**Who it is for**
- Sewer survey contractors and town drainage departments, who buy from our catalogue and already own our cable reel and control pad.
- They need a small tethered crawler that drives a camera through main sewers and shows cracks, joints and side connections.

**Use**
- Pipes from 150 mm bore up, wet, gritty and partly flooded.
- Lowered on a rope, hanging level, through a 600 mm manhole opening, with the tether coming up behind.
- Hauled back by the reel, sometimes with a jam.

**Targets**
- Mass: 10 kg at most.
- At least 15 m/min in a 150 mm pipe, with enough force there to use all the grip at a friction factor of 0.8.
- Watertight to 10 m (IP68). The operator must be warned if tightness is lost.
- Reel pull 1000 N; snatch on the lowering rope 270 N; landing on the front tip 270 N.
- Camera: 1080p, 10x zoom, own light. The view reaches at least 120° to either side and follows the wall round the pipe without end, one turn within 10 s.
- Crack sizes can be read from the picture.
- A view to the rear for reversing.

**Must work with**
- Reel supply: 48 V, 90 W continuous, with video and commands on the same pair.
- Tether plug: ten ways, M30 x 2 coupling nut.
- Customers' 33 kHz pipe locators.
- A later lift accessory, which needs a ten-way outlet on top.

**Service**
- The camera comes off on site without opening the body.

**Business**
- 200 a year.
- Premium product: a day lost on site costs the customer more than a better part does.
- We have a general machine shop and assembly room. Outside firms cast, mould, print, cut sheet, harden, coat and populate circuit boards.

**Design reasoning**

**What a 150 mm pipe leaves**

The smallest pipe sets the cross-section. With 80 mm wheels, 118 mm over the tyres, the tread's rounded shoulders touch the wall about 46° from the bottom, and the pipe's centre lies 54 mm above the wheels' lowest point. I put the camera's roll axis at 55 mm, so it looks down the middle of the pipe. The wheel caps then clear the wall by about 8 mm and the bail's pin heads by 15 mm. The belly is only 4 mm above a flat floor, but about 25 mm above the bottom of this pipe. In large pipes a stepped joint can stop it; larger wheels for them aren't in the model yet.

Tracks would ride on their edges here. Four wheels 224 mm apart leave a 144 mm gap between tyres; six at 112 mm leave 32 mm, which suits broken joints better. Steering is by driving the two sides differently.

**How much drive the grip can use**

At 10 kg the weight is 98 N. On walls sloping at 46° the wheel forces add up to 98 / 0.69 = 142 N, which grips with 114 N at a friction factor of 0.8.

Each side has one 24 V gearmotor of 1.3 N m and 140 rpm. A 2:1 bevel pair gives about 2.5 N m and 70 rpm at the wheels. At the 37.6 mm contact radius, two sides push 2 x 2.5 / 0.0376 = 133 N and run at 16.5 m/min. That leaves 14% for losses in gears and seals, still to be worked out; the 3.5 N m peak is only brief, as the rated load already needs the full 90 W.

**Two motors in a narrow hull**

The gear pockets leave 49.6 mm between their floors. A 60 mm motor can't lie across, and two 32 mm motors can't lie side by side. They lie one behind the other, lengthwise, and turn their axles through bevels. The right motor drives the rear axle, the left one the middle axle. Each pinion has its own 6800 bearing in the motor bracket, which takes the mesh forces.

Nine spur gears a side join the three wheels. With 28 teeth of module 1, the 112 mm axle pitch is exactly four gear diameters, so three idlers fit in each gap and all wheels turn the same way. One idler a gap would mean gears of 56 teeth or more and a pocket at least 61 mm high; the 66.6 mm side plate would keep under 3 mm of rim, too little for a seal and screws. If one wheel takes the whole peak, the tooth force is 3.5 / 0.014 = 250 N and the bending stress about 250 / (8 x 0.35) = 89 MPa, modest for C45. The idler pins are held at both ends, in hull and plate.

**A hull from solid**

Hull, side plates and top cover are milled from 6061; plates and cover are anodised. The hull is drawn bare and must be anodised too, or sewage will corrode it. A casting would need a pattern, and still machining on every bearing seat, seal face and thread; 200 a year doesn't repay that. The pockets open upward or sideways, so ordinary cutters reach them. Axles are 420 stainless with hardened, ground seal tracks, because grit wears a soft shaft. The rubber tyres are moulded on stainless hubs and also fill a groove and eight notches, so they can't creep round.

**Keeping water out and knowing it**

Ten metres of water is about 1 bar. I fill hull, tail and head with dry air to as much as 1.5 bar over atmosphere, so a small leak blows outward. A pressure sensor and a green lamp on the deck give the warning, which must also reach the control pad; that isn't shown yet. The head's air is sealed off at the neck and still needs a sensor. The fill pushes the top cover up with 231.6 x 55 mm x 0.15 MPa = 1.9 kN, or 190 N on each of ten M2.5 screws. Axles and camera spindle run in 10 bar shaft seals. A ribbed seal round the tail's wires keeps water from the hull if the tail floods. Alone it would also keep the air fill out of the tail, and a leak there would give no warning. A steel tube of 0.6 mm bore therefore runs through the seal, so the same pressure sensor watches hull and tail. If the tail is torn open, the narrow bore slows the water on its way to the hull. The fill pushes on the tail's largest cover with 720 mm2 x 0.15 MPa = 108 N, or 18 N on each of six M2 screws.

**The tail takes the haul**

A rigid outlet would bend the tether at every manhole. Two joints let the tail rise from level to 90° and swing 55.5° each way. Both are a tongue in a fork on a hollow 12 mm pin, and the wires pass through the pins, where they only twist.

At 1000 N the yaw pin bends most, with 500 x (13.4 - 3) = 5200 N mm, or 38 MPa in the full tube and at least three times that beside its wire hole. That peak is to be worked out against the 205 MPa yield of 304. If the pull is straight up, it acts 28.5 mm behind the hull and loads the lower bracket screws with about 430 N each. The worst pull is at 60°, with 250 x 0.5 + 430 x 0.87 = 500 N, still easy for M4.

**Lowering it level**

A folding bail pivots 12 mm ahead of the middle axle, close to the estimated centre of mass. With the tail upright the crawler is about 497 mm long and 127 mm wide, a diagonal of 513 mm. The bail is 12 x 3 mm half-hard 301 strip. A 270 N snatch bends its bow to at most 135 x 39.9 / 18 = 300 MPa, which would set annealed stainless; half-hard yields at about 760 MPa. Four top cover screws share the pull, 68 N each on top of the fill's 190 N.

**A head that turns endlessly**

A fixed wide-angle camera needs no joints, but can't zoom squarely into a side connection. I choose a rolling fork with a lens housing that pans in it. The fork's two guards also take the knocks.

The head turns on a hollow spindle with a twelve-way slip ring inside. A collar, key pin and M30 lock nut hold the spindle in the nose, so the camera comes off without opening the hull. A 270 N landing at the tip loads the front roll bearing with 270 x 105.7 / 17.7 = 1.6 kN, against about 2.5 kN static rating for a 6903. The spindle sees 69 MPa at its 17 mm seat. The struck prong, without help from its guard, sees 270 x 56 / 262 = 58 MPa. Even trebled by a notch, both stay below yield: 345 MPa for annealed 420, 276 MPa for 6061-T6. The blow loads the screws of head and nose with about 330 N at most, and the air fill adds up to about 90 N.

Both camera motors give 0.1 N m at 30 rpm. Roll gears 66:20 give 0.33 N m before losses and 55°/s. A 0.9 kg head 5 mm off balance needs 0.04 N m; the rest is for seal drag. Pan gears 56:20 give 0.28 N m, against 0.03 N m for a 0.3 kg housing 10 mm off balance. Slip clutches set to 0.15 N m protect the gearheads when the head is turned by hand or hits something.

Pan needs only 270°, so a lead in a flat two-turn spiral does instead of a second slip ring. It passes through the hollow lower trunnion.

**Light, scale, location**

Twelve LEDs stand on both sides of the lens, six on each. Two parallel lasers 50 mm apart put a scale in the picture while both dots show; for close-ups the zoom must be calibrated. A 33 kHz coil sits under an ABS cover, since metal would screen it. A small camera and lamp in the left rear corner look past the tail.

**Bought parts and wiring**

Motors, bevels, bearings, seals, slip ring, modem, coil and cameras are bought. The 48 V feed is converted to 24 V for the wheels and 12 V for camera, modem and lamps. When the reel hauls, a resistor screwed to the hull absorbs what the motors feed back. The leads of top cover and pan drive lie in loops, so they are plugged in before closing.

**Order of assembly and service**

Axles, gears and motors go in first, then side plates, tail, nose socket and boards, then the deck. The lens housing is hung in the fork empty and filled from the front, so the trunnion screw stays reachable. Wheels come last, one screw each.

**Check against the brief**

- 150 mm pipe: met, caps 8 mm clear. Larger pipes: open, as stepped joints there call for larger wheels.
- 600 mm opening: met, 513 mm diagonal. Level hanging: to be tested.
- Mass 10 kg: estimated 9.1 kg, to be weighed.
- Speed: 16.5 m/min at rated torque; open until the losses are known.
- Grip: 133 N rated against 114 N, before losses; to be worked out and tested.
- 10 m, IP68 and leak warning: to be tested under water, also while the tail swings, since its joints hold air too. The warning still lacks a sensor in the head and a signal at the control pad.
- 1000 N pull: met by calculation from straight back to straight up, except at the yaw pin's holes. A pull from the side also levers on the pitch joint and its bracket, and is to be calculated and tested.
- 270 N snatch and landing: met by calculation.
- Side view: met; at 120° the fork stays about 30° off the line of sight. The pan goes on to 135°, where the fork covers part of a wide picture. Endless turn: 6.6 s by motor speed and gears; whether the motor overcomes the seal's drag is to be tested.
- 1080p and 10x zoom: open. The camera block must be built to order for this housing, and no supplier is fixed.
- Light, crack scale, rear view and 33 kHz signal: provided, to be tested in a pipe.
- 48 V, 90 W: motors 67 W and the rest 16 W leave 7 W for converter losses, and the 12 V passes two converters, so each must reach 93.5%; to be measured.
- Tether plug, lift outlet, camera removal: met.
- Cost: not costed.

Also open: there is no brake, so gearhead drag has to hold the crawler on a slope; shorted windings only slow it. Unless a sum shows enough drag, the motors need brakes. The bevels run greased in the same air as the boards, which must be coated. The life of the lens lead's spiral is unproven and needs a cycling test.

design.py (build123d, millimetres) builds the pieces and their assembly, and ends with product, the parts list, where each made piece names the folder of its shop programs. Its other words: bodies: what moves as one, the first standing still; joins: how the copies of a body hold; joints: a tree, each at 0 in the pose drawn; stops: copies that meet at the end of a range; couples: gears, screws, belts and cables; rolls: how it runs on the floor; cables: drawn only; order: each copy with the way it comes from, and how far; show: about six seconds of the product at work; along: threaded on before the wire is fixed; bends: pressed aside as the other moves; yearly: how many are made in a year; spec: the ratings, loads, sizes and flows of such a product; drives: what moves each axis; tools: tool points with their payload. Part 1 of 4:

FILE: design.py
"""Six-wheel pipe inspection crawler with a pan-and-rotate camera. X forward, Y left, Z up."""

import math

from build123d import *


X, Y, Z = Vector(1, 0, 0), Vector(0, 1, 0), Vector(0, 0, 1)
SIDES = (-1, 1)  # right, left
LOW = (Align.CENTER, Align.CENTER, Align.MIN)
PITCH = {1.6: 0.35, 2: 0.4, 2.5: 0.45, 3: 0.5, 4: 0.7, 6: 1}  # ISO metric coarse
CLEAR = {1.6: 1.8, 2: 2.4, 2.5: 2.9, 3: 3.4, 4: 4.5, 6: 6.6}  # ISO 273 medium
DRILL_POINT, JIG_POINT = 140, 118
SUNK = 2.24  # the head of an ISO 10642 screw, in diameters
GROOVE = {1: (1.5, 0.75), 1.5: (2, 1.1), 2: (2.5, 1.3)}  # O-ring cord: width and depth of its groove
GLAND = (2, 2.5)  # a 1.5 cord between shaft and bore: the width of its groove, and the step in diameter
LEAD, SEAL_LEAD = 0.4, 0.8  # lead-in chamfers; the larger where an O-ring passes
RIB = (2, 2.5)  # the notch that clocks a contact insert by its rib


def ring_of(radius, count, first=0):
    return [(radius * math.cos(a), radius * math.sin(a)) for a in (math.radians(first + 360 * k / count) for k in range(count))]


def corners(a, b):
    return [(p * a, q * b) for p in SIDES for q in SIDES]


# Wheels; the hull's sizes are measured from the middle axle
AXLE_PITCH, WHEEL_R = 112, 40
AXLES = (-AXLE_PITCH, 0, AXLE_PITCH)
WHEEL_Y, WHEEL_W, HUB_D = 42, 17, 51
TYRE_R, TYRE_FACE_R, TREAD_W = 36.5, 26.7, 9.5
LUGS, LUG_R, LUG_FACE_R = 20, 2.7, 25.5
CAP_D, CAP_TOP_D, CAP_H = 21.5, 15, 4.5
HUB_RECESS_D, HUB_RECESS, HUB_SLOT, HUB_SLOT_L = 32, 7.9, 13.4, 17  # the recess leaves the grit washer 0.7 of play
RIM_GROOVE_D, RIM_LAND, RIM_NOTCH, RIM_NOTCHES = 47, 4, 6, ring_of(HUB_D / 2, 8, 22.5)  # the tyre fills groove and notches, so that it can't walk off or creep round

# Hull
HULL_REAR, HULL_FRONT, HULL_HALF, HULL_BOTTOM, DECK = -161.5, 150.5, 35, -36, 47
EDGE, FRONT_EDGE, REAR_CORNER, REAR_TOP, REAR_RAMP, REAR_RAMP_H = 5, 3.5, 14.5, 13.5, 15, 27
COVER_X, COVER_L, SEAT = -16, 237, 37.5
BAY_L, BAY_W, BAY_R, LEDGE = 227, 49, 7, 19  # board bay
WELL_L, WELL_W, WELL_FLOOR = 225, 35, -21  # motor well
COVER_SCREWS = [(COVER_X + 55 * k, s * 31.5) for k in range(-2, 3) for s in SIDES]
COVER_GRIP, COVER_SPIGOT, COVER_POCKET_W, COVER_SKIN = 4.5, 1.5, 35, 5
COVER_SEAL = (BAY_L + 4.6, BAY_W + 6, BAY_R + 2)

# Side plates and the gear trains under them
PLATE_L, PLATE_H, PLATE_T, PLATE_CORNER, PLATE_EDGE = 292.4, 66.6, 6, 5, 1.2
PLATE_SCREWS = [(x + a, b) for x in AXLES for a, b in corners(28.3, 28.3)]
PLATE_DOWEL, PLATE_DOWEL_SEAT, PLATE_DOWELS = (4, 10), 6, [(s * AXLE_PITCH / 2, -27) for s in SIDES]
DOWEL_SLOT, DOWEL_DEPTH = (6, 4.04), PLATE_DOWEL[1] - PLATE_DOWEL_SEAT + 0.4  # a plate takes one dowel in a reamed hole and the other in a slot
MODULE, TEETH, GEAR_W, GEAR_Y = 1, 28, 8, 26
IDLERS = [MODULE * TEETH * k for k in (-3, -2, -1, 1, 2, 3)]
TRAIN_W, TRAIN_FLOOR, TRAIN_SEAL_W = 33, 24.8, 40
AXLE_BEARING, AXLE_SEAL, RELIEF_D = (12, 24, 6), (12, 22, 6), 18  # bearing 6901
AXLE_D, AXLE_FLATS, PILOT_D, COLLAR_D, STUB_D, AXLE_THREAD_L = 12, 9.5, 8.5, 15, 8, 12.6
AXLE_END_D, LIP_CONE = 11.2, 1.1  # the flats lie inside the seal's lip, and a cone leads it on to its track
AXLE_Y = TRAIN_FLOOR - AXLE_BEARING[2]
BOSS_D, BOSS_H = 31, 13.2
KEY, KEY_L, KEY_SEAT, KEYWAY_W, KEYWAY_R = 4, 8, 2.5, 4.06, 7.8  # DIN 6885
IDLER_PIN, IDLER_PIN_Y, BUSH = (6, 20), 18.5, (6.03, 9, 10)

# Wheel motors
DRIVEN = {-1: -AXLE_PITCH, 1: 0}  # the axle that each side's motor turns
BEVEL_TEETH, PINION_TEETH, BEVEL_FACE = 30, 15, 5
BEVEL_BACK, BEVEL_SET, BEVEL_HUB = 17, 14.3, 14
PINION_BEARING, PINION_SHOULDER, PINION_BACK = (10, 19, 5), 12, 24  # bearing 6800
PINION_HUB = PINION_BEARING[0] + 0.01  # m5
MOTOR_D, MOTOR_L, MOTOR_FACE, MOTOR_SHAFT, MOTOR_SHAFT_L = 32, 60, 27, 6, 15
MOTOR_SCREWS = ring_of(13, 4, 45)
MOTOR_WASHER = (3.2, 9, 0.8)  # ISO 7093; the washers reach over the pinion bearing's outer ring and keep it in its seat
BRACKET_T, BRACKET_WEB, BRACKET_EAR, BRACKET_BORE, LEDGE_Y = 14.5, 10, 3, 16.5, 20.7
FIT_SCREW = (4, 4, 4)  # M3 shoulder screw: diameter and length of the shoulder, length of the thread
BRACKET_X = MOTOR_FACE - BRACKET_WEB
BRACKET_SCREWS = [(x + BRACKET_X + BRACKET_T / 2, s * LEDGE_Y) for x in DRIVEN.values() for s in SIDES]
BRAKE_X, BRAKE, BRAKE_TAB, BRAKE_HOLE = -4, (15.6, 10, 4.5), 1.3, 3.1  # the brake resistor, TO-220

# Deck fittings
HATCH_X, HATCH, HATCH_H, HATCH_SLOPE = 121.5, (34, 53, 6), 5.5, 4.5
HATCH_SCREWS = corners(8.5, 20.5)
CHAMBER, CHAMBER_FLOOR, HATCH_SEAL = (24, 28, 5.5), -4, (28.6, 32.6, 7.5)
LIFT_X, LIFT_CAP, LIFT_SHOULDER, LIFT_TIP_R, LIFT_T, LIFT_STEP = 67, (29, 55), 17.5, 8, 3, 2
LIFT_SCREWS = [(0, s * 21.8) for s in SIDES]
LIFT_SOCKET_D, LIFT_COLLAR, LIFT_SEAL = 14, (16, 1.5), 19  # the socket's shoulder stands in a counterbore, and its rib clocks it
LIFT_GUIDE, LIFT_GUIDE_R = (1.5, 6), 5.6  # takes the guide pin of the lift's plug, which goes in one way only
SONDE_X, SONDE_BLOCK, SONDE_SLOPE = -42.5, (56.5, 43, 6), 4.5
SONDE_POCKET, SONDE_DEPTH, SONDE_SEAL = (42, 12, 3.5), 4.5, (47, 34, 6)
SONDE_SCREWS = [(x, s * 13.5) for x in (-18, 0, 18) for s in SIDES]
LAMP_X, LAMP_D, LAMP_TOP_D, LAMP_H = -80.5, 19, 13.5, 5
LAMP_THREAD, LAMP_SEAL = 10, 12.5
CLIP_X, CLIP_W, CLIP_T, CLIP_R, CLIP_BEND, CLIP_EAR, CLIP_EYE = -140.5, 10, 0.5, 2, 99, 6.8, (6.5, 4)
CLIP_SCREWS = [(0, s * 20.5) for s in SIDES]
VALVE_THREAD, VALVE_SEAL = 6, 7
REAR_EYE_D, REAR_EYE_Y, REAR_TOE, REAR_EYE_SUNK, REAR_WAY = 8, 28, 15, 2.4, 3.5  # in the left rear corner, where they look past tail and bail
REAR_CAMERA_Z, REAR_CAMERA_L, REAR_LAMP_Z, REAR_LAMP_L = 22, 30, 33, 12
REAR_EYE_X = HULL_REAR + REAR_EYE_Y - HULL_HALF + REAR_CORNER
REAR_LOOK = Vector(-math.cos(math.radians(REAR_TOE)), math.sin(math.radians(REAR_TOE)), 0)
LEAD_CLIP, LEAD_CLIP_EYE = (5.2, 10, 4.8), 3.2  # holds the tether lead off the bevel gears

# Bail
BAIL_X, BAIL_Z, BAIL_REACH, BAIL_W, BAIL_T, BAIL_IN, BAIL_DROOP = 12, 51.3, 216, 12, 3, 38.4, 0.5
LUG_L, LUG_T, LUG_FOOT, LUG_SHOULDER, LUG_TOP_R, LUG_CORNER = 38, 5, 12, 7, 6.5, 2.2
LUG_SCREWS = [(s * 13.3, -8) for s in SIDES]
BAIL_PIN_D, BAIL_HEAD_D, BAIL_HEAD_H, NYLON_T = 6, 10.5, 1.2, 1.6
BAIL_END_R, BAIL_HOLE, BAIL_GRIP = 4.5, BAIL_PIN_D + 0.2, BAIL_IN + BAIL_T - HULL_HALF + LUG_T + 0.1
CLIP_PRESS, CLIP_EYE_AT = 0.2, 3  # the ears lean inward to lead the bail on, and their bends press on it
CLIP_FLAT = BAIL_IN + CLIP_PRESS - CLIP_R - CLIP_T
NUB_D, NUB_TIP_D, NUB_BODY, NUB_H, NUB_SHANK = 3.8, 0.6, 0.75, 1.5, (2.5, 1.5)  # a nub in each arm snaps into the clip's eye and rests on its lower edge
NUBS = [(CLIP_X - BAIL_X, s * BAIL_IN, 2.8) for s in SIDES]

# Tail; each link is measured from its pivot, +x toward the tether
TAIL_X, TAIL_Z, TAIL_PITCH, TAIL_YAW, YAW_STOP = -190, 11.5, 19.5, 32.5, 55.5
LINK_HALF, LINK_BLOCK, LINK_L, LINK_NOSE, LINK_SHOULDER, LINK_WEB, LINK_EDGE = 20, 27, 45, 16, 3.5, 17, 1.5
FLANGE_H, TONGUE_HALF, TONGUE_R, TONGUE_LOW, JOINT_GAP = 38, 10, 16.5, -18, 0.2
FLANGE_SCREWS, FLANGE_SPIGOT, FLANGE_SPIGOT_L, FLANGE_WAY, TAIL_WAY = corners(15, 13), 12, 2, 5, 7
LEAD_SEAL, LEAD_SEAL_RIBS = (2, 7.8, 10), (2, 5, 8)  # holds water back from the hull if the tail floods
VENT_TUBE, VENT_Y = (0.6, 1, 10), 1.8  # lets the air fill through the lead seal into the tail, so that the pressure sensor watches both; the seal's squeeze can't close it
YAW_MID, YAW_T, YAW_NOSE, YAW_SHOULDER = -1.5, 12, 14, 3.5
OUTER_HALF, OUTER_L, OUTER_NOSE, OUTER_SHOULDER, OUTER_FLOOR, OUTER_END_R, OUTER_CONE = 20.5, 44.5, 17, 1, 14.5, 21, 30
TAIL_PIN_D, TAIL_PIN_BORE, TAIL_PIN_L, TAIL_PIN_WINDOW, TAIL_BUSH = 12, 8, 33, 5, (12, 14, 6)
TAIL_SEAL, TAIL_GROOVE, BUSH_LEAD = (21, 2), 23.5, 0.5  # the rings are stretched a little, so that they stay in their grooves
THRUST, THRUST_SEAT = (12.2, 19, 1), (19.2, 0.85)  # washers inside the rings take the side pull, and keep each tongue off its cheeks
PIN_SCREW_R, PIN_SCREW_SEAT, PIN_SCREW_HOLE, PIN_SCREW_ANGLES = 12.3, 6.2, 3.1, (-90, 135)  # the screws that lock the pitch pin and the yaw pin
LID_R, LID_T, LID_SCREW_R, LID_SINK, NECK_W, NECK_END, OVAL_L = 15.5, 2, 12.5, 4.4, 11.5, 38, 22
ROUND_SCREWS = [p for p in ring_of(LID_SCREW_R, 4)[1:]]
KEYHOLE_SCREWS = ROUND_SCREWS + [(NECK_END - 3, -YAW_MID + s * 2.7) for s in SIDES]
CAP_SCREWS = ring_of(LID_SCREW_R, 3, 180)
OVAL_SCREWS = ROUND_SCREWS + [(OVAL_L - x, y) for x, y in ROUND_SCREWS]
CHANNEL_R, CHANNEL_W, CHANNEL_END, CHANNEL_SEAL, LINK_WAY = 8, 4.6, 27.5, 1.7, 4
PLUG_FLANGE_D, PLUG_FLANGE_T, PLUG_NECK_D, PLUG_NECK, PLUG_L, PLUG_BORE = 44, 3.2, 26, 11, 21, 22
PLUG_THREAD, PLUG_PITCH, PLUG_SCREWS = 30, 2, ring_of(18, 6)  # M30 x 2 for the tether's coupling nut
PLUG_SPIGOT, PLUG_BACK, PLUG_FLOOR, PLUG_SEAL = 20, -3, 10, 24
PLUG_KEYWAY, PLUG_KEYWAYS = (3, 8), [ring_of(PLUG_BORE / 2, 1, a)[0] for a in (90, 175, 245)]
PLUG_INSERT_D, PLUG_FACE_D, PLUG_SHOULDER = 16, 14.5, 6

# Camera neck; measured along the roll axis from the fork's rear face
HEAD_X, HEAD_Z = 180.5, 15
NOSE = HULL_FRONT - HEAD_X
SOCKET_D, SOCKET_TOP_D, SOCKET_H, SOCKET_SCREWS = 49, 36, 5.5, ring_of(20.7, 6, 30)
SOCKET_SPIGOT, SOCKET_L, SOCKET_SEAL_Z, SOCKET_MOUTH, NOSE_WAY = 34, 19.5, -12.5, 1.7, 16
NUT_D, NUT_FROM, NUT_TO, NUT_THREAD, NUT_NOTCH = 35, -24.2, -16.2, 30, (3, 4)
NUT_NOTCHES = ring_of(NUT_D / 2, 4, 20)
RING_D, RING_FROM, RING_TO = 32, -16, -13.2
# The camera goes in by its plug (11 out), its key (9), its nut's thread (5.8) and last its contacts (3.8)
SPINDLE_END, SPINDLE_TIP, SPINDLE_WAY, SPINDLE_BORE, SPINDLE_PLUG, SPINDLE_NECK = -46, 19.3, 10, 12.5, 18, 21
STOP_D, STOP_FROM, STOP_TO, KEY_PIN, KEY_PIN_R = 28.4, -35, -32, (2.5, 12), 11.9  # the spindle's collar
KEY_PIN_HOLE = KEY_PIN[0] - 0.02  # reamed under size, as only its grip holds the pin once the camera is unplugged
SHROUD, CONTACT_L, INSERT_SEAT, INSERT_BACK, PLUG_END = 5, 4, -39, 3.3, SPINDLE_END - 0.2  # the pins stand back in the plug's shroud
SPINDLE_SEAL_Z, SLIP_RING_L = SPINDLE_END + 3.5, 19.5
ROLL_BEARING, ROLL_SEAL, ROLL_SEATS, ROLL_RIB, ROLL_SHIM = (17, 30, 7), (20, 30, 5), (-7.7, 10), 27, (24, 0.2)  # bearings 6903
FINE, ROLL_TEETH, PAN_TEETH, SMALL_TEETH = 0.5, 66, 56, 20
ROLL_GEAR_FROM, ROLL_GEAR_TO, ROLL_HUB_D, ROLL_MOTOR_Y = 1.6, 4.4, 21, FINE * (ROLL_TEETH + SMALL_TEETH) / 2
ROLL_HUB = (ROLL_SEATS[0] + ROLL_BEARING[2] + 0.05, ROLL_SEATS[1] - 0.05)
ROLL_KEY, ROLL_KEY_Z, ROLL_KEY_SEAT, ROLL_KEYWAY_R = (6, 2), 4.7, 1.2, 9.5  # DIN 6885
CIRCLIP_Z, CIRCLIP_GROOVE = ROLL_SEATS[1] + ROLL_BEARING[2] + ROLL_SHIM[1], (16.2, 1.1)  # DIN 471 17
SMALL_MOTOR, SMALL_SHAFT_L, SMALL_TAIL, SMALL_BOSS, SMALL_SCREW, SMALL_SINK = (10, 12, 24), 11.5, 1.5, 4, 4.5, 3.6  # N20 frame
CONE_SPIGOT, REGISTER_D, REGISTER_H, GEAR_ROOM_D, GEAR_ROOM_FLOOR, CLUTCH_SLOT, CLUTCH_ROOM = 2.2, 37, 1.5, 35, 1, 13.4, (9, 3.2)
FRAME_X, FRAME_T, FRAME_BOSS_D, FRAME_SCREWS = 8.2, 1.5, 36, corners(12, 17.6)
HEAD_POST, POSTS, READER_Y, READER, READER_WAY = 10, corners(19, 12), -15.5, (6, 8, 2.2), (-24, 0)
HEAD_BOARD_X = FRAME_X + FRAME_T + HEAD_POST

# Slip clutch of each camera motor: nut and two disc springs press the pinion on the hub's flange with 160 N, and it slips at 0.15 N m.
# A set screw in the flange holds it on the shaft, so it comes off whole and as set, and frees the motor's screws
CLUTCH_D, CLUTCH_L, CLUTCH_FLANGE, CLUTCH_THREAD, CLUTCH_NUT, CLUTCH_SCREW, CLUTCH_AT = 5, 8.5, (8.4, 2.5), (0.5, 6.1), (7, 1.6), (1.6, 2.5, 0.7), (10.7, 11.7)
CLUTCH_BORE = (3.02, 1.01)  # diameter and flat
DISC_SPRING, DISC_FITTED = (10, 5.2, 0.4), 0.55  # DIN 2093 B 10, 0.7 high when free

# Camera head
HEAD_R, HEAD_FLAT, HEAD_L, GUARD_SEAT, CHEEK_HALF, TIP_EDGE = 37, 34, 103.5, 26, 26, 1.2
CONE_END, CONE_END_D, CONE_RIM, CONE_SCREWS = -13, 33, -2.5, corners(27, 18)
NOTCH_X, NOTCH_R, SLOT_X, SLOT_HALF, SLOT_R, PAN_X = 32.5, 6.5, 45.5, 20.5, 4, 74.5
DISH_R, DISH_FILLET, DISH_HALF = 38.3, 6, SLOT_HALF - 0.05
ROOM, ROOM_L, ROOM_STEP, ROOM_ROOF, MOTOR_RELIEF = (56, 44, 20), 34.2, 22, 21, (26, 9, 2)
HEAD_VALVE_X, HEAD_VALVE_D, HEAD_VALVE_H, HEAD_VALVE_THREAD = 17, 17.5, 1.5, 8
HEAD_VALVE_L = HEAD_FLAT - HEAD_VALVE_H - ROOM[0] / 2
GUARD_SCREWS, GUARD_GRIP = [(x, s * y) for x, y in ((6.2, 22), (88.8, 22), (90.5, 13)) for s in SIDES], 1.3
PAN_IDLER_X, PAN_MOTOR_ANGLE = PAN_X - FINE * PAN_TEETH, 202.5
PAN_MOTOR_AT = Vector(PAN_IDLER_X, 0) + Vector(*ring_of(FINE * (PAN_TEETH + SMALL_TEETH) / 2, 1, PAN_MOTOR_ANGLE)[0])
GUARD_MID, GUARD_ROOM, GUARD_DEPTH, GUARD_WAY, GUARD_WAY_DEPTH, GUARD_CLUTCH_ROOM = 52, (76, 31), 5, (72, 15, 4.5), 7.5, (11, 7)
GUARD_DOWEL, GUARD_DOWELS, DOWEL_SLIP = (3, 6), [(14, 18), (98, 0)], 3.05
PAN_SENSOR, SENSOR_SEAT, SENSOR_DEPTH, SENSOR_RELIEF, SENSOR_RELIEFS = 12, 12.1, 8.5, 3, corners(5.3, 5.3)  # seat and dowels hold the sensor within 0.1 of the pan axis
HEAD_WAY, HEAD_WAY_D = (31, 9), 5
PAN_BEARING, PAN_FLANGE, PAN_SEAT, PAN_SHIM = (8, 12, 2.5), (13.2, 0.6), 2.2, (18, 0.2)  # bearing MF128, open
PAN_BORE, PAN_SEAL_Z, TRUNNION_SEAL_Z, TRUNNION_SEAT = 8.2, 22.2, 18.3, 16.8
TANG, TANG_PLAY, TANG_DEPTH, TANG_THREAD_L, TRUNNION_THREAD, TRUNNION_BORE, PAN_MAGNET = (7.6, 4.5), 0.05, 2.4, 7, 7, 4, (6, 2.5)
PAN_PIN, PAN_PIN_SEAT, PAN_STOP, PAN_STOP_R = (3, 8), 3.4, 138, 9.5  # the idler's pin, and the pin that stops the pan just past its range
PAN_PINS = [(PAN_IDLER_X, 0), (PAN_X + PAN_STOP_R, 0)]
PAN_GEAR_Z, FINE_W, IDLER_HUB = GUARD_SEAT + 1.2, 3, (8, 1.2)
TRAY_R, TRAY_RIM, TRAY_BACK, TRAY_H, TRAY_FLOOR, TRAY_EYE = 15.3, 1, -18, GUARD_DEPTH - 0.2, 3.3, 13  # the tray of the lens lead's spiral
TRAY_SCREWS, TRAY_GRIP, TRAY_SLOT, TRAY_SLOT_Y, LENS_LEAD = [(-14.8, s * 9.6) for s in SIDES], 2, (10, 1.2), 13.5, 1.4  # the slot grips the lead

# Lens housing; measured from the pan axis
LENS_R, LENS_HALF, LENS_REAR, LENS_FRONT, LENS_BACK, LENS_CAP_EDGE = 34, 20, -14.6, 10.2, -32, 1.5
BEZEL_T, CROWN, CROWN_FOOT, CROWN_H, CROWN_SLOPE = 4, (63, 33), 1.2, 3.5, 60
LENS_SCREWS, LENS_CAP_BORE = corners(25, 16.5), 6
LENS_ROOM, LENS_SPIGOT, LENS_CAP_GRIP = (59, 29), 1, 4
OPENING, OPENING_X, BEZEL_ROOM, BEZEL_DEPTH = (57, 24.8), -4.5, (57.5, 27.5), 5.6
LENS_CAP_R = (LENS_R ** 2 + (LENS_REAR - LENS_BACK) ** 2) / (2 * (LENS_REAR - LENS_BACK))
LENS_CAP_X = LENS_BACK + LENS_CAP_R - 0.4
CARRIER_X, CARRIER_FLANGE, CARRIER_T, CARRIER_BLOCK, CARRIER_BOSS = 8.9, 1.25, 2.5, 4, 20.6
SOCKET_WAY, SOCKET_WAY_Y = (5.2, 19, 1.6), 14  # the carrier's openings for the LED board's sockets
# The lens has a pane of its own, which floats between two O-rings; at 0.2 over or under its thickness they are squeezed 27 or 13%, and it touches no metal
WINDOW_D, WINDOW_T, WINDOW_X, WINDOW_SEAL, WINDOW_GAP, CUSHION, WINDOW_ROOM, LENS_BORE, HOOD_D = 22, 2, 14.2, 18, 0.3, 1.2, 24, 16, 26
# Each LED and laser has its own glass, flush with the crown's slope at its outer edge
PORT, PORT_X, PORT_HOLE = (4, 1), 16.7, 3.3
LASER, LASER_Y, LASER_BACK = (4, 12), 25, -1.4
LASERS = [(s * LASER_Y, 0) for s in SIDES]
LED_ARC, LED_R, LED_ANGLES = 15, 10.5, (-84, -56, -28, 28, 56, 84)
LED_BODY, LED_H = (3.2, 2.8, 1.8), 3.3
LEDS = [(s * (LED_ARC + LED_R * math.cos(math.radians(a))), LED_R * math.sin(math.radians(a))) for s in SIDES for a in LED_ANGLES]
LED_TURNS = [a if s > 0 else 180 - a for s in SIDES for a in LED_ANGLES]
ZOOM, ZOOM_Z, ZOOM_BACK, ZOOM_FRONT, ZOOM_BARREL, ZOOM_SCREWS = 22, 1, -28, 11.4, 17.5, [(s * 17, 0) for s in SIDES]

# Boards
BOARD_T, LED_BOARD_T, BOARD_POST = 1.6, 1.2, 7
MAIN_X, MAIN_BOARD, MAIN_HOLES = -44, (124, 48, 3), [(x, s * LEDGE_Y) for x in (-58, 0, 58) for s in SIDES]
MAIN_NOTCH_X, MAIN_NOTCH = 14, (12, 16)
MODEM_X, MODEM, MODEM_H, MODEM_HOLES = 57, (40, 48, 3), 6.5, corners(16, LEDGE_Y)
HEAD_BOARD, HEAD_BOARD_EYE, HEAD_BOARD_NOTCH = (54, 42, 19), 7, (14, 14)
LED_BOARD, LED_BOARD_HOLES, LED_PAD_T = (57, 27), [(s * 19.5, 0) for s in SIDES], 0.5
LASER_PAD, LASER_POLES = (SOCKET_WAY_Y, 6.5), (-1, 1)
GAP_PAD_X, GAP_PAD = -64, (28, 6.5)  # leads the 24 V converter's heat into the hull
DESICCANT = (24, 14, 7)
BOARD_Z = LEDGE + BOARD_POST


# Features that many pieces share
def half_section(*points):
    """The face that a turned shape is revolved from: corners (diameter, z); a third number chamfers that corner."""
    places, outline = [Vector(p[0] / 2, 0, p[1]) for p in points], []
    for k, (point, here) in enumerate(zip(points, places)):
        near = (places[k - 1], places[(k + 1) % len(places)])
        outline += [here + (other - here).normalized() * point[2] for other in near] if len(point) > 2 else [here]
    return Face(Wire.make_polygon(outline))


def holes(points, out, steps):
    """Holes at points on a face that looks toward out; steps are their (diameter, depth) from the mouth down."""
    tool = Solid.revolve(half_section((0, -steps[0][1]), *[(d, -deep) for d, deep in steps]), 360, Axis.Z)
    add([Plane(p, z_dir=out) * tool for p in points], mode=Mode.SUBTRACT)


def plain(d, depth, lead=0):
    return [(d + 2 * lead, 0), (d, lead)][not lead:] + [(d, depth), (0, depth)]


def drilled(d, depth, point=DRILL_POINT):
    return [(d, 0), (d, depth), (0, depth + d / 2 / math.tan(math.radians(point / 2)))]


def tapped(d, depth):
    core = d - PITCH[d]
    return [(d, 0), (d, depth), (core, depth)] + drilled(core, depth + 2 * PITCH[d])[1:]


def stepped(first, second):
    """One hole with a narrower one in its floor."""
    return first[:-1] + [(second[-2][0], first[-1][1])] + second[-2:]


def pin_seat(d, depth, lead=0):
    """A blind hole for a pin that goes in that deep, until its chamfer stands on the end of the reamed part."""
    reamed = depth - d / 10 + 0.1
    return stepped(plain(d, reamed, lead), plain(d - 0.2, reamed + 0.6))


def countersunk(d, depth, head=None):
    head = head or SUNK * d
    return [(head, 0), (CLEAR[d], (head - CLEAR[d]) / 2), (CLEAR[d], depth), (0, depth)]


def gland(d, z):
    """The corners of an O-ring's groove in a shaft, from below."""
    width, step = GLAND
    return [(d, z - width / 2), (d - step, z - width / 2), (d - step, z + width / 2), (d, z + width / 2)]


def bore_gland(shaft, *points):
    """The grooves of O-rings that lie in upright bores and seal on a shaft."""
    with Locations(points):
        Cylinder((shaft + GLAND[1]) / 2, GLAND[0], mode=Mode.SUBTRACT)


def rounded(size, grow=0):
    with BuildSketch() as s:
        RectangleRounded(size[0] + 2 * grow, size[1] + 2 * grow, size[2] + grow)
    return s.face()


def oval(length, width, grow=0):
    with BuildSketch() as s:
        SlotOverall(length + 2 * grow, width + 2 * grow)
    return s.face()


def disc(d):
    return Face(Wire.make_circle(d / 2))


def seal_groove(plane, path, cord, depth=None):
    """The groove of an O-ring whose middle follows the outline of path."""
    width, depth = GROOVE[cord][0], depth or GROOVE[cord][1]
    outside, inside = (path.outer_wire().offset_2d(s * width / 2) for s in (1, -1))
    extrude(plane * Face(outside, [inside]), depth, dir=-plane.z_dir, mode=Mode.SUBTRACT)


def nosed(half, shoulder, radius, length):
    """A link's outline: a bar from x = shoulder to length, drawn in to a round nose about the origin."""
    angle = math.atan2(half, shoulder) + math.acos(radius / math.hypot(half, shoulder))
    x, y = radius * math.cos(angle), radius * math.sin(angle)
    with BuildSketch() as s:
        with BuildLine():
            Polyline((x, y), (shoulder, half), (length, half), (length, -half), (shoulder, -half), (x, -y))
            ThreePointArc((x, -y), (-radius, 0), (x, y))
        make_face()
    return s.face() if s.face().normal_at().Z > 0 else -s.face()


def nose_edges(part, axis, levels, shoulder):
    """The edges round a link's nose, on the faces that stand at those levels along the axis."""
    def lies(edge):
        return any(all(abs((edge @ t).dot(axis) - at) < 0.01 for t in (0, 0.5, 1)) for at in levels)
    return [e for e in part.edges() if lies(e) and (e @ 0.5).X < shoulder - 0.01 and (e @ 0.5 - axis * (e @ 0.5).dot(axis)).length > LID_R + 0.3]


def flank(module, teeth, radius, backlash):
    """Half the angle that an involute tooth of 20 degrees takes up at that radius."""
    pitch, angle = module * teeth / 2, math.radians(20)
    here = math.acos(min(1, pitch * math.cos(angle) / radius))
    return (math.pi * module - 2 * backlash) / (4 * pitch) + math.tan(angle) - angle - math.tan(here) + here


def spur(module, teeth):
    """A spur gear's outline, a tooth on +x, with a backlash of 0.08 modules."""
    pitch = module * teeth / 2
    root, tip = pitch - 1.25 * module, pitch + module
    base = max(pitch * math.cos(math.radians(20)), root + 0.3 * module)
    edges = []
    for k in range(teeth):
        def at(r, side, tooth=k):
            a = 2 * math.pi * tooth / teeth + side * flank(module, teeth, max(r, base), 0.08 * module)
            return Vector(r * math.cos(a), r * math.sin(a))
        edges += [Edge.make_line(at(root, -1), at(base, -1)), Edge.make_three_point_arc(at(base, -1), at(pitch, -1), at(tip, -1)),
                  Edge.make_line(at(tip, -1), at(tip, 1)), Edge.make_three_point_arc(at(tip, 1), at(pitch, 1), at(base, 1)),
                  Edge.make_line(at(base, 1), at(root, 1)), Edge.make_line(at(root, 1), at(root, -1, k + 1))]
    return Face(Wire(edges))


def across(x):
    """The plane that looks forward at x; its own x is the crawler's y."""
    return Plane((x, 0, 0), x_dir=Y, z_dir=X)


def side_face(s, y, x=0):
    """The plane that looks out of side s at y; its own y is up."""
    return Plane((x, s * y, 0), x_dir=-s * X, z_dir=s * Y)


def level(z, x=0, up=1):
    return Plane((x, 0, z), x_dir=X, z_dir=up * Z)


def on(plane, points):
    return [plane.from_local_coords(p) for p in points]


# Hull and covers
def rear_eye(z, depth):
    """A point on the axis of the rear camera or lamp, that far behind its glass."""
    return Vector(REAR_EYE_X, REAR_EYE_Y, z) - REAR_LOOK * (REAR_EYE_SUNK + depth)


REAR_HOLES = [(rear_eye(z, -5), d, depth + 5) for z, d, depth in ((REAR_CAMERA_Z, REAR_EYE_D, REAR_CAMERA_L), (REAR_LAMP_Z, REAR_EYE_D, REAR_LAMP_L), (REAR_LAMP_Z, REAR_WAY, REAR_CAMERA_L))]


def make_hull():
    with BuildPart() as p:
        with BuildSketch(Plane.XZ):
            Polygon((HULL_REAR + REAR_RAMP, HULL_BOTTOM), (HULL_FRONT - EDGE, HULL_BOTTOM), (HULL_FRONT, HULL_BOTTOM + EDGE), (HULL_FRONT, DECK - EDGE), (HULL_FRONT - EDGE, DECK),
                    (HULL_REAR + REAR_TOP, DECK), (HULL_REAR, DECK - REAR_TOP), (HULL_REAR, HULL_BOTTOM + REAR_RAMP_H), align=None)
            with Locations((COVER_X, DECK)):
                Rectangle(COVER_L, 2 * (DECK - SEAT), mode=Mode.SUBTRACT)
        extrude(amount=HULL_HALF, both=True)
        with BuildSketch():
            half = [(HULL_FRONT, HULL_HALF - FRONT_EDGE), (HULL_FRONT - FRONT_EDGE, HULL_HALF), (HULL_REAR + REAR_CORNER, HULL_HALF), (HULL_REAR, HULL_HALF - REAR_CORNER)]
            Polygon(*half, *[(x, -y) for x, y in reversed(half)], align=None)
        extrude(amount=DECK, both=True, mode=Mode.INTERSECT)
        with BuildSketch(Plane.YZ):
            with Locations([(s * HULL_HALF, DECK) for s in SIDES]):
                RegularPolygon(EDGE, 4)
        extrude(amount=-HULL_REAR, both=True, mode=Mode.SUBTRACT)
        # Board bay, motor well and the chamber under the hatch
        extrude(level(SEAT, COVER_X) * rounded((BAY_L, BAY_W, BAY_R)), LEDGE - SEAT, mode=Mode.SUBTRACT)
        extrude(level(LEDGE, COVER_X) * rounded((WELL_L, WELL_W, BAY_R)), WELL_FLOOR - LEDGE, mode=Mode.SUBTRACT)
        extrude(level(DECK, HATCH_X) * rounded(CHAMBER), CHAMBER_FLOOR - DECK, mode=Mode.SUBTRACT)
        seal_groove(level(DECK, HATCH_X), rounded(HATCH_SEAL), 1.5)
        holes(on(level(SEAT), COVER_SCREWS), Z, tapped(2.5, 6.5))
        holes(on(level(DECK, HATCH_X), HATCH_SCREWS) + on(level(DECK, CLIP_X), CLIP_SCREWS), Z, tapped(3, 6.5))
        holes(on(level(LEDGE, MAIN_X), MAIN_HOLES) + on(level(LEDGE, MODEM_X), MODEM_HOLES), Z, tapped(2.5, 6))
        holes(on(level(LEDGE), BRACKET_SCREWS), Z, [(FIT_SCREW[0], 0), (FIT_SCREW[0], 1.5), (3, 1.5)] + tapped(3, 7)[1:])
        holes([(BRAKE_X, 0, WELL_FLOOR)], Z, tapped(3, 6))
        # Gear pockets, bearing seats and idler pins
        for s in SIDES:
            outside, floor = side_face(s, HULL_HALF), side_face(s, TRAIN_FLOOR)
            extrude(outside * oval(2 * AXLE_PITCH + TRAIN_W, TRAIN_W), TRAIN_FLOOR - HULL_HALF, mode=Mode.SUBTRACT)
            wall = TRAIN_FLOOR - WELL_W / 2
            holes(on(floor, [(x, 0) for x in AXLES]), s * Y, stepped(plain(*AXLE_BEARING[1:], LEAD), plain(RELIEF_D, wall + 1.5)))
            holes(on(floor, [(x, 0) for x in IDLERS]), s * Y, pin_seat(IDLER_PIN[0], TRAIN_FLOOR - IDLER_PIN_Y, LEAD))
            holes(on(outside, PLATE_SCREWS), s * Y, tapped(3, 6))
            holes(on(outside, PLATE_DOWELS), s * Y, pin_seat(PLATE_DOWEL[0], PLATE_DOWEL_SEAT, LEAD))
        # Rear face: tail bracket, wire way, rear camera and lamp
        reach = COVER_X - WELL_L / 2 - HULL_REAR + 4
        holes([(HULL_REAR, 0, TAIL_Z)], -X, stepped(plain(FLANGE_SPIGOT, FLANGE_SPIGOT_L + 0.5, LEAD), plain(TAIL_WAY, reach)))
        holes([(HULL_REAR, y, TAIL_Z + z) for y, z in FLANGE_SCREWS], -X, tapped(4, 9))
        for mouth, d, depth in REAR_HOLES:
            holes([mouth], REAR_LOOK, drilled(d, depth, JIG_POINT))
        holes([(CLIP_X, 0, DECK)], Z, tapped(VALVE_THREAD, 9)[:3] + plain(VALVE_THREAD - PITCH[6], DECK - TAIL_Z)[1:])
        holes([(CLIP_X, 0, DECK)], Z, plain(VALVE_SEAL + 2, GROOVE[1][1]))
        # Front face: camera socket and its wire way
        holes([(HULL_FRONT, 0, HEAD_Z)], X, stepped(plain(SOCKET_SPIGOT, SOCKET_L + 0.2, SEAL_LEAD), plain(NOSE_WAY, HULL_FRONT - COVER_X - WELL_L / 2 + 3)))
        holes([(HULL_FRONT, y, HEAD_Z + z) for y, z in SOCKET_SCREWS], X, tapped(2.5, 7))
    return p.part


def plate_outline():
    with BuildSketch() as s:
        Rectangle(PLATE_L, PLATE_H)
        chamfer(s.vertices(), PLATE_CORNER)
    return s.face()


def make_side_plate():
    with BuildPart() as p:
        extrude(plate_outline(), PLATE_T)
        chamfer(p.edges().group_by(Axis.Z)[-1], PLATE_EDGE)
        with Locations([(x, 0) for x in AXLES]):
            Cylinder(BOSS_D / 2, BOSS_H, align=LOW)
        holes([(x, 0, 0) for x in AXLES], -Z, stepped(plain(*AXLE_BEARING[1:], LEAD), plain(RELIEF_D, BOSS_H)))
        holes([(x, 0, BOSS_H) for x in AXLES], Z, plain(*AXLE_SEAL[1:], LEAD))
        holes([(x, 0, 0) for x in IDLERS], -Z, plain(IDLER_PIN[0] + 0.1, 4, LEAD))
        holes(on(level(0), PLATE_DOWELS[:1]), -Z, pin_seat(PLATE_DOWEL[0], DOWEL_DEPTH, LEAD))
        extrude(Pos(PLATE_DOWELS[1]) * oval(*DOWEL_SLOT), DOWEL_DEPTH, mode=Mode.SUBTRACT)
        chamfer(p.edges(Select.LAST).group_by(Axis.Z)[0], LEAD)
        holes(on(level(PLATE_T), PLATE_SCREWS), Z, stepped(plain(6, 3), plain(CLEAR[3], PLATE_T)))
        seal_groove(level(0, up=-1), oval(2 * AXLE_PITCH + TRAIN_SEAL_W, TRAIN_SEAL_W), 1.5)
    return p.part


def make_top_cover():
    """Origin: the middle of its seat."""
    high = DECK - SEAT
    lamp, sonde, lift, bail = (x - COVER_X for x in (LAMP_X, SONDE_X, LIFT_X, BAIL_X))
    with BuildPart() as p:
        Box(COVER_L - 0.3, 2 * HULL_HALF, high, align=LOW)
        chamfer(p.edges().group_by(Axis.Z)[-1].filter_by(Axis.X), EDGE)
        extrude(rounded((BAY_L, BAY_W, BAY_R), -0.15), -COVER_SPIGOT)
        extrude(level(-COVER_SPIGOT) * rounded((BAY_L - 6, COVER_POCKET_W, BAY_R)), high + COVER_SPIGOT - COVER_SKIN, mode=Mode.SUBTRACT)
        seal_groove(level(0, up=-1), rounded(COVER_SEAL), 1.5)
        holes(on(level(high, -COVER_X), COVER_SCREWS), Z, stepped(plain(5, high - COVER_GRIP), plain(CLEAR[2.5], high)))
        # Seats of the bail lugs
        for s in SIDES:
            extrude(Pos(0, 0, BAIL_Z - SEAT) * (side_face(s, HULL_HALF, bail) * rounded((LUG_L + 0.4, 2 * LUG_FOOT, LUG_CORNER))), -LUG_T, mode=Mode.SUBTRACT)
            holes([(bail + x, s * (HULL_HALF - LUG_T), BAIL_Z + z - SEAT) for x, z in LUG_SCREWS], s * Y, tapped(3, 6))
        # Pressure lamp, sonde and lift socket
        holes([(lamp, 0, high)], Z, plain(LAMP_THREAD, COVER_SKIN))
        seal_groove(level(high, lamp), disc(LAMP_SEAL + 1.5), 1.5)
        extrude(level(high, sonde) * rounded(SONDE_POCKET), -COVER_SKIN, mode=Mode.SUBTRACT)
        seal_groove(level(high, sonde), rounded(SONDE_SEAL), 1.5)
        holes(on(level(high, sonde), SONDE_SCREWS), Z, plain(CLEAR[2], COVER_SKIN))
        holes([(lift, 0, high)], Z, stepped(plain(*LIFT_COLLAR, LEAD), plain(LIFT_SOCKET_D, COVER_SKIN)))
        holes([(lift, LIFT_SOCKET_D / 2, high - LIFT_COLLAR[1])], Z, plain(*RIB))
        seal_groove(level(high, lift), disc(LIFT_SEAL + 1.5), 1.5)
        holes(on(level(high, lift), LIFT_SCREWS), Z, tapped(3, 6))
    return p.part


def make_sonde_cover():
    with BuildPart() as p:
        Box(*SONDE_BLOCK, align=LOW)
        chamfer(p.edges().group_by(Axis.Z)[-1], SONDE_SLOPE)
        extrude(rounded(SONDE_POCKET), SONDE_DEPTH, mode=Mode.SUBTRACT)
        holes(on(level(0), SONDE_SCREWS), -Z, plain(1.7, 5))
    return p.part


def make_lamp_bezel():
    with BuildPart() as p:
        revolve(half_section((6, -COVER_SKIN), (LAMP_THREAD, -COVER_SKIN, 0.6), (LAMP_THREAD, -1.6), (8.6, -1.6), (8.6, 0), (LAMP_D, 0), (LAMP_D, 1), (LAMP_TOP_D, LAMP_H),
                             (7, LAMP_H), (7, LAMP_H - 1.5), (5.1, LAMP_H - 1.5), (5.1, -3), (6, -3)), Axis.Z)
    return p.part


def lift_outline(inset=0):
    half, tip = LIFT_CAP[0] / 2, LIFT_CAP[1] / 2 + 1.5
    with BuildSketch() as s:
        Polygon((half, -LIFT_SHOULDER), (half, LIFT_SHOULDER), (0, tip), (-half, LIFT_SHOULDER), (-half, -LIFT_SHOULDER), (0, -tip), align=None)
        fillet(s.vertices().group_by(Axis.X)[1], LIFT_TIP_R)
        if inset:
            offset(amount=-inset)
    return s.face()


def make_lift_cap():
    with BuildPart() as p:
        extrude(lift_outline(1.5), LIFT_STEP)
        extrude(level(LIFT_STEP) * lift_outline(), LIFT_T)
        holes([(0, 0, 0)], -Z, plain(LIFT_COLLAR[0] + 1, 2.5, LEAD))
        holes(on(level(LIFT_STEP + LIFT_T), LIFT_SCREWS), Z, countersunk(3, LIFT_STEP + LIFT_T))
    return p.part


def make_front_hatch():
    with BuildPart() as p:
        extrude(rounded(HATCH), HATCH_H)
        chamfer(p.edges().group_by(Axis.Z)[-1], HATCH_SLOPE)
        extrude(rounded(CHAMBER, -0.15), -1.5)
        holes(on(level(HATCH_H), HATCH_SCREWS), Z, stepped(plain(6, 3), plain(CLEAR[3], HATCH_H)))
    return p.part


# Bail
def make_bail():
    """Origin: the middle of its pivot."""
    bow = BAIL_IN + BAIL_T - BAIL_REACH
    with BuildPart() as p:
        with BuildSketch():
            with Locations((bow, 0)):
                Circle(BAIL_IN + BAIL_T)
                Circle(BAIL_IN, mode=Mode.SUBTRACT)
                Rectangle(BAIL_REACH, BAIL_REACH, align=(Align.MIN, Align.CENTER), mode=Mode.SUBTRACT)
            with Locations([(bow, s * (BAIL_IN + BAIL_T / 2)) for s in SIDES]):
                Rectangle(BAIL_W / 2 - bow, BAIL_T, align=(Align.MIN, Align.CENTER))
        extrude(amount=BAIL_W / 2, both=True)
        fillet(p.edges().filter_by(Axis.Y).group_by(Axis.X)[-1], BAIL_END_R)
        holes([(0, BAIL_IN + BAIL_T, 0)], Y, plain(BAIL_HOLE, 2 * (BAIL_IN + BAIL_T)))
        for s, nub in zip(SIDES, NUBS):
            holes([nub], -s * Y, drilled(NUB_SHANK[0], NUB_SHANK[1] + 0.1, JIG_POINT))
    return p.part


def make_bail_nub():
    shank = NUB_SHANK[0] - 0.02
    with BuildPart() as p:
        revolve(half_section((0, -NUB_SHANK[1]), (shank, -NUB_SHANK[1], 0.2), (shank, 0), (NUB_D, 0), (NUB_D, NUB_BODY), (NUB_TIP_D, NUB_H), (0, NUB_H)), Axis.Z)
    return p.part


def lug_outline():
    corner = Vector(LUG_L / 2, LUG_SHOULDER - LUG_FOOT)
    angle = math.atan2(corner.Y, corner.X) + math.acos(LUG_TOP_R / corner.length)
    x, y = LUG_TOP_R * math.cos(angle), LUG_TOP_R * math.sin(angle)
    with BuildSketch() as s:
        with BuildLine():
            Polyline((-x, y), (-corner.X, corner.Y), (-corner.X, -LUG_FOOT), (corner.X, -LUG_FOOT), corner, (x, y))
            ThreePointArc((x, y), (0, LUG_TOP_R), (-x, y))
        make_face()
        fillet(s.vertices().group_by(Axis.Y)[0], LUG_CORNER)
    return s.face()


def make_bail_lug():
    with BuildPart() as p:
        extrude(lug_outline(), LUG_T, dir=Z)
        holes([(0, 0, LUG_T)], Z, plain(BAIL_PIN_D, LUG_T))
        holes(on(level(LUG_T), LUG_SCREWS), Z, plain(CLEAR[3], LUG_T))
    return p.part


def make_bail_pin():
    d, groove = BAIL_PIN_D - 0.05, -BAIL_GRIP - 0.75  # groove for DIN 6799 4
    with BuildPart() as p:
        revolve(half_section((0, BAIL_HEAD_H), (BAIL_HEAD_D, BAIL_HEAD_H, 0.3), (BAIL_HEAD_D, 0), (d, 0), (d, -BAIL_GRIP), (4, -BAIL_GRIP), (4, groove), (d, groove),
                             (d, groove - 1.6, LEAD), (0, groove - 1.6)), Axis.Z)
    return p.part


def clip_ear():
    with BuildSketch() as s:
        Rectangle(CLIP_W, CLIP_EAR - CLIP_W / 2, align=(Align.CENTER, Align.MIN))
        with Locations((0, CLIP_EAR - CLIP_W / 2)):
            Circle(CLIP_W / 2)
        Rectangle(CLIP_W, CLIP_W, align=(Align.CENTER, Align.MAX), mode=Mode.SUBTRACT)
        with Locations((0, CLIP_EYE_AT)):
            SlotOverall(*CLIP_EYE, mode=Mode.SUBTRACT)
    return s.face()


def make_bail_clip():
    with BuildPart() as p:
        Box(CLIP_W, 2 * CLIP_FLAT, CLIP_T, align=LOW)
        bend = Axis((0, CLIP_FLAT, CLIP_T + CLIP_R), X)
        revolve(p.faces().sort_by(Axis.Y)[-1], bend, CLIP_BEND)
        extrude((Pos(0, CLIP_FLAT) * clip_ear()).rotate(bend, CLIP_BEND), CLIP_T)
        mirror(about=Plane.XZ)
        holes(on(level(CLIP_T), CLIP_SCREWS), Z, plain(CLEAR[3], CLIP_T))
        holes([(0, 0, CLIP_T)], Z, plain(VALVE_THREAD + 0.2, CLIP_T))
    return p.part


# Wheels and their drive
def hub_rim():
    """The disc that the tyre is moulded round."""
    far = WHEEL_W - RIM_LAND
    with BuildPart() as p:
        revolve(half_section((0, 0), (HUB_D, 0), (HUB_D, RIM_LAND), (RIM_GROOVE_D, RIM_LAND), (RIM_GROOVE_D, far), (HUB_D, far), (HUB_D, WHEEL_W), (0, WHEEL_W)), Axis.Z)
        holes(on(level(0), RIM_NOTCHES), -Z, plain(RIM_NOTCH, far))
    return p.part


def make_hub():
    with BuildPart() as p:
        add(hub_rim())
        holes([(0, 0, 0)], -Z, stepped(plain(HUB_RECESS_D, HUB_RECESS, LEAD), plain(PILOT_D, WHEEL_W)))
        extrude(rounded((HUB_SLOT_L, AXLE_FLATS, 3.5)), HUB_SLOT, mode=Mode.SUBTRACT)
    return p.part


def make_tyre():
    crown = WHEEL_R - LUG_R
    with BuildLine(Plane.XZ) as rib:
        FilletPolyline((crown, -1), (crown, TREAD_W), (LUG_FACE_R - (crown - LUG_FACE_R) / 2, WHEEL_W + (WHEEL_W - TREAD_W) / 2), radius=5)
    lug = Solid.sweep(Pos(crown, 0, -1) * disc(2 * LUG_R), rib.wire())
    with BuildPart() as p:
        revolve(half_section((0, 0), (2 * TYRE_R, 0), (2 * TYRE_R, TREAD_W), (2 * TYRE_FACE_R, WHEEL_W), (0, WHEEL_W)), Axis.Z)
        with PolarLocations(0, LUGS, 180 / LUGS):
            add(lug)
        Cylinder(WHEEL_R + 1, WHEEL_W, align=LOW, mode=Mode.INTERSECT)
        add(hub_rim(), mode=Mode.SUBTRACT)
    return p.part


def make_wheel_cap():
    with BuildPart() as p:
        revolve(half_section((0, 0), (CAP_D, 0), (CAP_D, 0.5), (CAP_TOP_D, CAP_H), (0, CAP_H)), Axis.Z)
        holes([(0, 0, CAP_H)], Z, countersunk(6, CAP_H))
    return p.part


AXLE_SHOULDER, AXLE_L = WHEEL_Y + HUB_SLOT - AXLE_Y, WHEEL_Y + WHEEL_W - 0.5 - AXLE_Y
FLATS_FROM = WHEEL_Y + HUB_RECESS - 0.3 - AXLE_Y

TRACK_FROM, TRACK_TO = HULL_HALF + AXLE_BEARING[2] - AXLE_Y, FLATS_FROM - LIP_CONE  # hardened, for the seal
KEY_Z = GEAR_Y + GEAR_W / 2 - AXLE_Y
STUB_FROM, STUB_TO, STUB_FLAT = BEVEL_BACK - AXLE_Y, 6 - AXLE_Y, STUB_D / 2 - 1


def axle(inner_end):
    """Origin: the inner face of its inner bearing."""
    seat, gear = AXLE_BEARING[2], GEAR_Y - AXLE_Y
    with BuildPart() as p:
        revolve(half_section(*inner_end, (AXLE_D, seat), (COLLAR_D, seat), (COLLAR_D, gear), (AXLE_D, gear), (AXLE_D, TRACK_TO), (AXLE_END_D, FLATS_FROM), (AXLE_END_D, AXLE_SHOULDER, LEAD),
                             (PILOT_D - 0.04, AXLE_SHOULDER), (PILOT_D - 0.04, AXLE_L, LEAD), (0, AXLE_L)), Axis.Z)
        with Locations([(0, s * (AXLE_FLATS / 2 - 0.03 + 1), FLATS_FROM) for s in SIDES]):
            Box(AXLE_D, 2, AXLE_L, align=LOW, mode=Mode.SUBTRACT)
        extrude(Plane((0, AXLE_D / 2 - KEY_SEAT, KEY_Z), x_dir=Z, z_dir=Y) * oval(KEY_L, KEY), AXLE_D, mode=Mode.SUBTRACT)
        holes([(0, 0, AXLE_L)], Z, tapped(6, AXLE_THREAD_L))
    return p.part


def make_axle():
    with BuildPart() as p:
        add(axle([(0, 0), (AXLE_D, 0, LEAD)]))
    return p.part


def make_drive_axle():
    with BuildPart() as p:
        add(axle([(0, STUB_TO), (STUB_D - 0.02, STUB_TO, LEAD), (STUB_D - 0.02, STUB_FROM), (AXLE_D, STUB_FROM, LEAD)]))
        with Locations((0, STUB_FLAT + 1, STUB_TO)):
            Box(STUB_D, 2, STUB_FROM - STUB_TO, align=LOW, mode=Mode.SUBTRACT)
    return p.part


def keyway():
    return Pos(0, KEYWAY_R / 2) * rounded((KEYWAY_W, KEYWAY_R, 0.5))


def make_axle_gear():
    with BuildPart() as p:
        extrude(spur(MODULE, TEETH), GEAR_W)
        holes([(0, 0, GEAR_W)], Z, plain(AXLE_D, GEAR_W, LEAD))
        extrude(keyway(), GEAR_W, mode=Mode.SUBTRACT)
    return p.part


def make_idler():
    with BuildPart() as p:
        extrude(spur(MODULE, TEETH), GEAR_W)
        holes([(0, 0, GEAR_W)], Z, plain(BUSH[1], GEAR_W, LEAD))
    return p.part


def make_motor_bracket():
    """Origin: the motor's axis, on the face toward the pinion."""
    half = WELL_W / 2 - 0.1
    with BuildPart() as p:
        with BuildSketch() as outline:
            with Locations((0, (LEDGE - 18) / 2)):
                Rectangle(2 * half, LEDGE + 18)
            chamfer(outline.vertices().group_by(Axis.Y)[0], 6)
            with Locations((0, LEDGE + BRACKET_EAR / 2)):
                Rectangle(BAY_W - 1, BRACKET_EAR)
        extrude(amount=BRACKET_T)
        holes([(0, 0, BRACKET_T)], Z, stepped(plain(MOTOR_D, BRACKET_T - BRACKET_WEB, LEAD), plain(BRACKET_BORE, BRACKET_T)))
        holes([(0, 0, 0)], -Z, plain(*PINION_BEARING[1:], LEAD))
        holes(on(level(0), MOTOR_SCREWS), -Z, plain(CLEAR[3], BRACKET_WEB))
        holes([(s * LEDGE_Y, LEDGE + BRACKET_EAR, BRACKET_T / 2) for s in SIDES], Y, plain(FIT_SCREW[0], BRACKET_EAR))
        # Reliefs under the ears, so that they seat on the ledges
        holes([(s * half, LEDGE - 1.7, BRACKET_T) for s in SIDES], Z, plain(3.4, BRACKET_T))
    return p.part


# Tail
FLANGE_BACK = HULL_REAR - TAIL_X
CHANNEL_DEPTH = LINK_HALF - TAIL_PIN_L / 2


def pin_screw_hole(axis, out):
    """The seat and thread of the screw that locks a tail pin."""
    deep = LINK_HALF - PIN_SCREW_R
    holes([axis + out * LINK_HALF], out, stepped(plain(PIN_SCREW_SEAT, deep), plain(3, LINK_HALF - TAIL_PIN_BORE / 2)))


def tongue_faces(faces):
    """A tongue's bore, and in each of its faces the seat of a thrust washer and the groove of an O-ring."""
    for face in faces:
        holes([face.origin], face.z_dir, stepped(plain(*THRUST_SEAT), plain(TAIL_PIN_D, (faces[1].origin - faces[0].origin).length)))
        holes([face.offset(-THRUST_SEAT[1]).origin], face.z_dir, plain(TAIL_PIN_D, 1, LEAD))
        seal_groove(face, disc(TAIL_GROOVE), TAIL_SEAL[1])


PITCH_FACES, YAW_FACES = [side_face(s, TONGUE_HALF) for s in SIDES], [level(YAW_MID + s * YAW_T / 2, LINK_L, s) for s in SIDES]


def make_tail_bracket():
    """Origin: the pitch axis; x forward."""
    with BuildPart() as p:
        with BuildSketch(across(LINK_HALF)) as flange:
            Rectangle(2 * LINK_HALF, FLANGE_H)
            chamfer(flange.vertices(), LINK_EDGE)
        extrude(amount=FLANGE_BACK - LINK_HALF)
        with BuildSketch(Plane.XZ):
            with BuildLine():
                Polyline((-TONGUE_R, 0), (-LINK_WEB, -8), (-LINK_WEB, TONGUE_LOW + 2), (2 - LINK_WEB, TONGUE_LOW), (LINK_HALF, TONGUE_LOW), (LINK_HALF, TONGUE_R), (0, TONGUE_R))
                RadiusArc((0, TONGUE_R), (-TONGUE_R, 0), -TONGUE_R)
            make_face()
        extrude(amount=TONGUE_HALF, both=True)
        extrude(across(FLANGE_BACK) * disc(FLANGE_SPIGOT - 0.06), FLANGE_SPIGOT_L)
        seal_groove(across(FLANGE_BACK), disc(FLANGE_SPIGOT + 5.5), 1.5)
        tongue_faces(PITCH_FACES)
        pin_screw_hole(Vector(), -Z)
        holes([(FLANGE_BACK + FLANGE_SPIGOT_L, 0, 0)], X, plain(FLANGE_WAY, FLANGE_BACK))
        holes(on(across(LINK_HALF), FLANGE_SCREWS), -X, stepped(plain(7.5, 4.2), plain(CLEAR[4], FLANGE_BACK - LINK_HALF)))
    return p.part


def keyhole(radius, width, end, waist, tip):
    with BuildSketch() as s:
        Circle(radius)
        with Locations((0, -YAW_MID)):
            Rectangle(end, width, align=(Align.MIN, Align.CENTER))
        fillet([v for v in s.vertices() if 0 < v.X < radius], waist)
        fillet(s.vertices().group_by(Axis.X)[-1], tip)
    return s.face()


def channel(grow=0):
    return keyhole(CHANNEL_R + grow, CHANNEL_W + 2 * grow, CHANNEL_END + CHANNEL_W / 2 + grow, 6 - grow, 2.1 + grow)


NEAR_CHEEK, FAR_CHEEK = (Plane((0, s * LINK_HALF, 0), x_dir=X, z_dir=s * Y) for s in (1, -1))
SLANT = Vector(-1, 1, 0).normalized()  # the wire way from the yaw pin to the keyhole channel


def make_inner_link():
    with BuildPart() as p:
        extrude(Plane.XZ * nosed(LINK_HALF, LINK_SHOULDER, LINK_NOSE, LINK_BLOCK), LINK_HALF, both=True)
        with BuildSketch(Plane.YZ):
            with Locations(corners(LINK_HALF, LINK_HALF)):
                RegularPolygon(LINK_EDGE, 4)
        extrude(amount=LINK_BLOCK, mode=Mode.SUBTRACT)
        with Locations((LINK_WEB, 0)):
            Box(LINK_L, 2 * (TONGUE_HALF + JOINT_GAP), 2 * LINK_HALF, align=(Align.MAX, Align.CENTER, Align.CENTER), mode=Mode.SUBTRACT)
        chamfer(nose_edges(p, Y, [s * (TONGUE_HALF + JOINT_GAP) for s in SIDES], LINK_SHOULDER), SEAL_LEAD)
        tongue = Pos(LINK_L, 0, YAW_MID) * Rot(0, 0, 180) * nosed(LINK_HALF, YAW_SHOULDER, YAW_NOSE, LINK_L - LINK_BLOCK)
        extrude(tongue, YAW_T / 2, both=True)
        # Bush seats, seals and wire ways
        extrude(NEAR_CHEEK * channel(), -CHANNEL_DEPTH, mode=Mode.SUBTRACT)
        extrude(FAR_CHEEK * disc(2 * CHANNEL_R), -CHANNEL_DEPTH, mode=Mode.SUBTRACT)
        for s in SIDES:
            holes([(0, s * TAIL_PIN_L / 2, 0)], s * Y, plain(TAIL_BUSH[1], TAIL_PIN_L / 2, LEAD))
            holes([(0, s * (TONGUE_HALF + JOINT_GAP), 0)], -s * Y, plain(TAIL_BUSH[1], 1, BUSH_LEAD))
        seal_groove(NEAR_CHEEK, channel(CHANNEL_SEAL), 1)
        seal_groove(FAR_CHEEK, disc(2 * CHANNEL_R + 2 * CHANNEL_SEAL), 1)
        tongue_faces(YAW_FACES)
        holes([Vector(LINK_L, 0, YAW_MID) + SLANT * 32], SLANT, plain(LINK_WAY, 29))
        pin_screw_hole(Vector(LINK_L, 0, YAW_MID), -Y)
        holes(on(NEAR_CHEEK, KEYHOLE_SCREWS), Y, tapped(2, 4.7))
        holes(on(FAR_CHEEK, CAP_SCREWS), -Y, tapped(2, 4.7))
    return p.part


YAW_PIN_TOP, YAW_PIN_FOOT = YAW_MID + TAIL_PIN_L / 2, YAW_MID - TAIL_PIN_L / 2
OVAL_SEAT = OUTER_HALF - LID_T
YAW_CHEEKS = [YAW_MID + s * (YAW_T / 2 + JOINT_GAP) for s in SIDES]
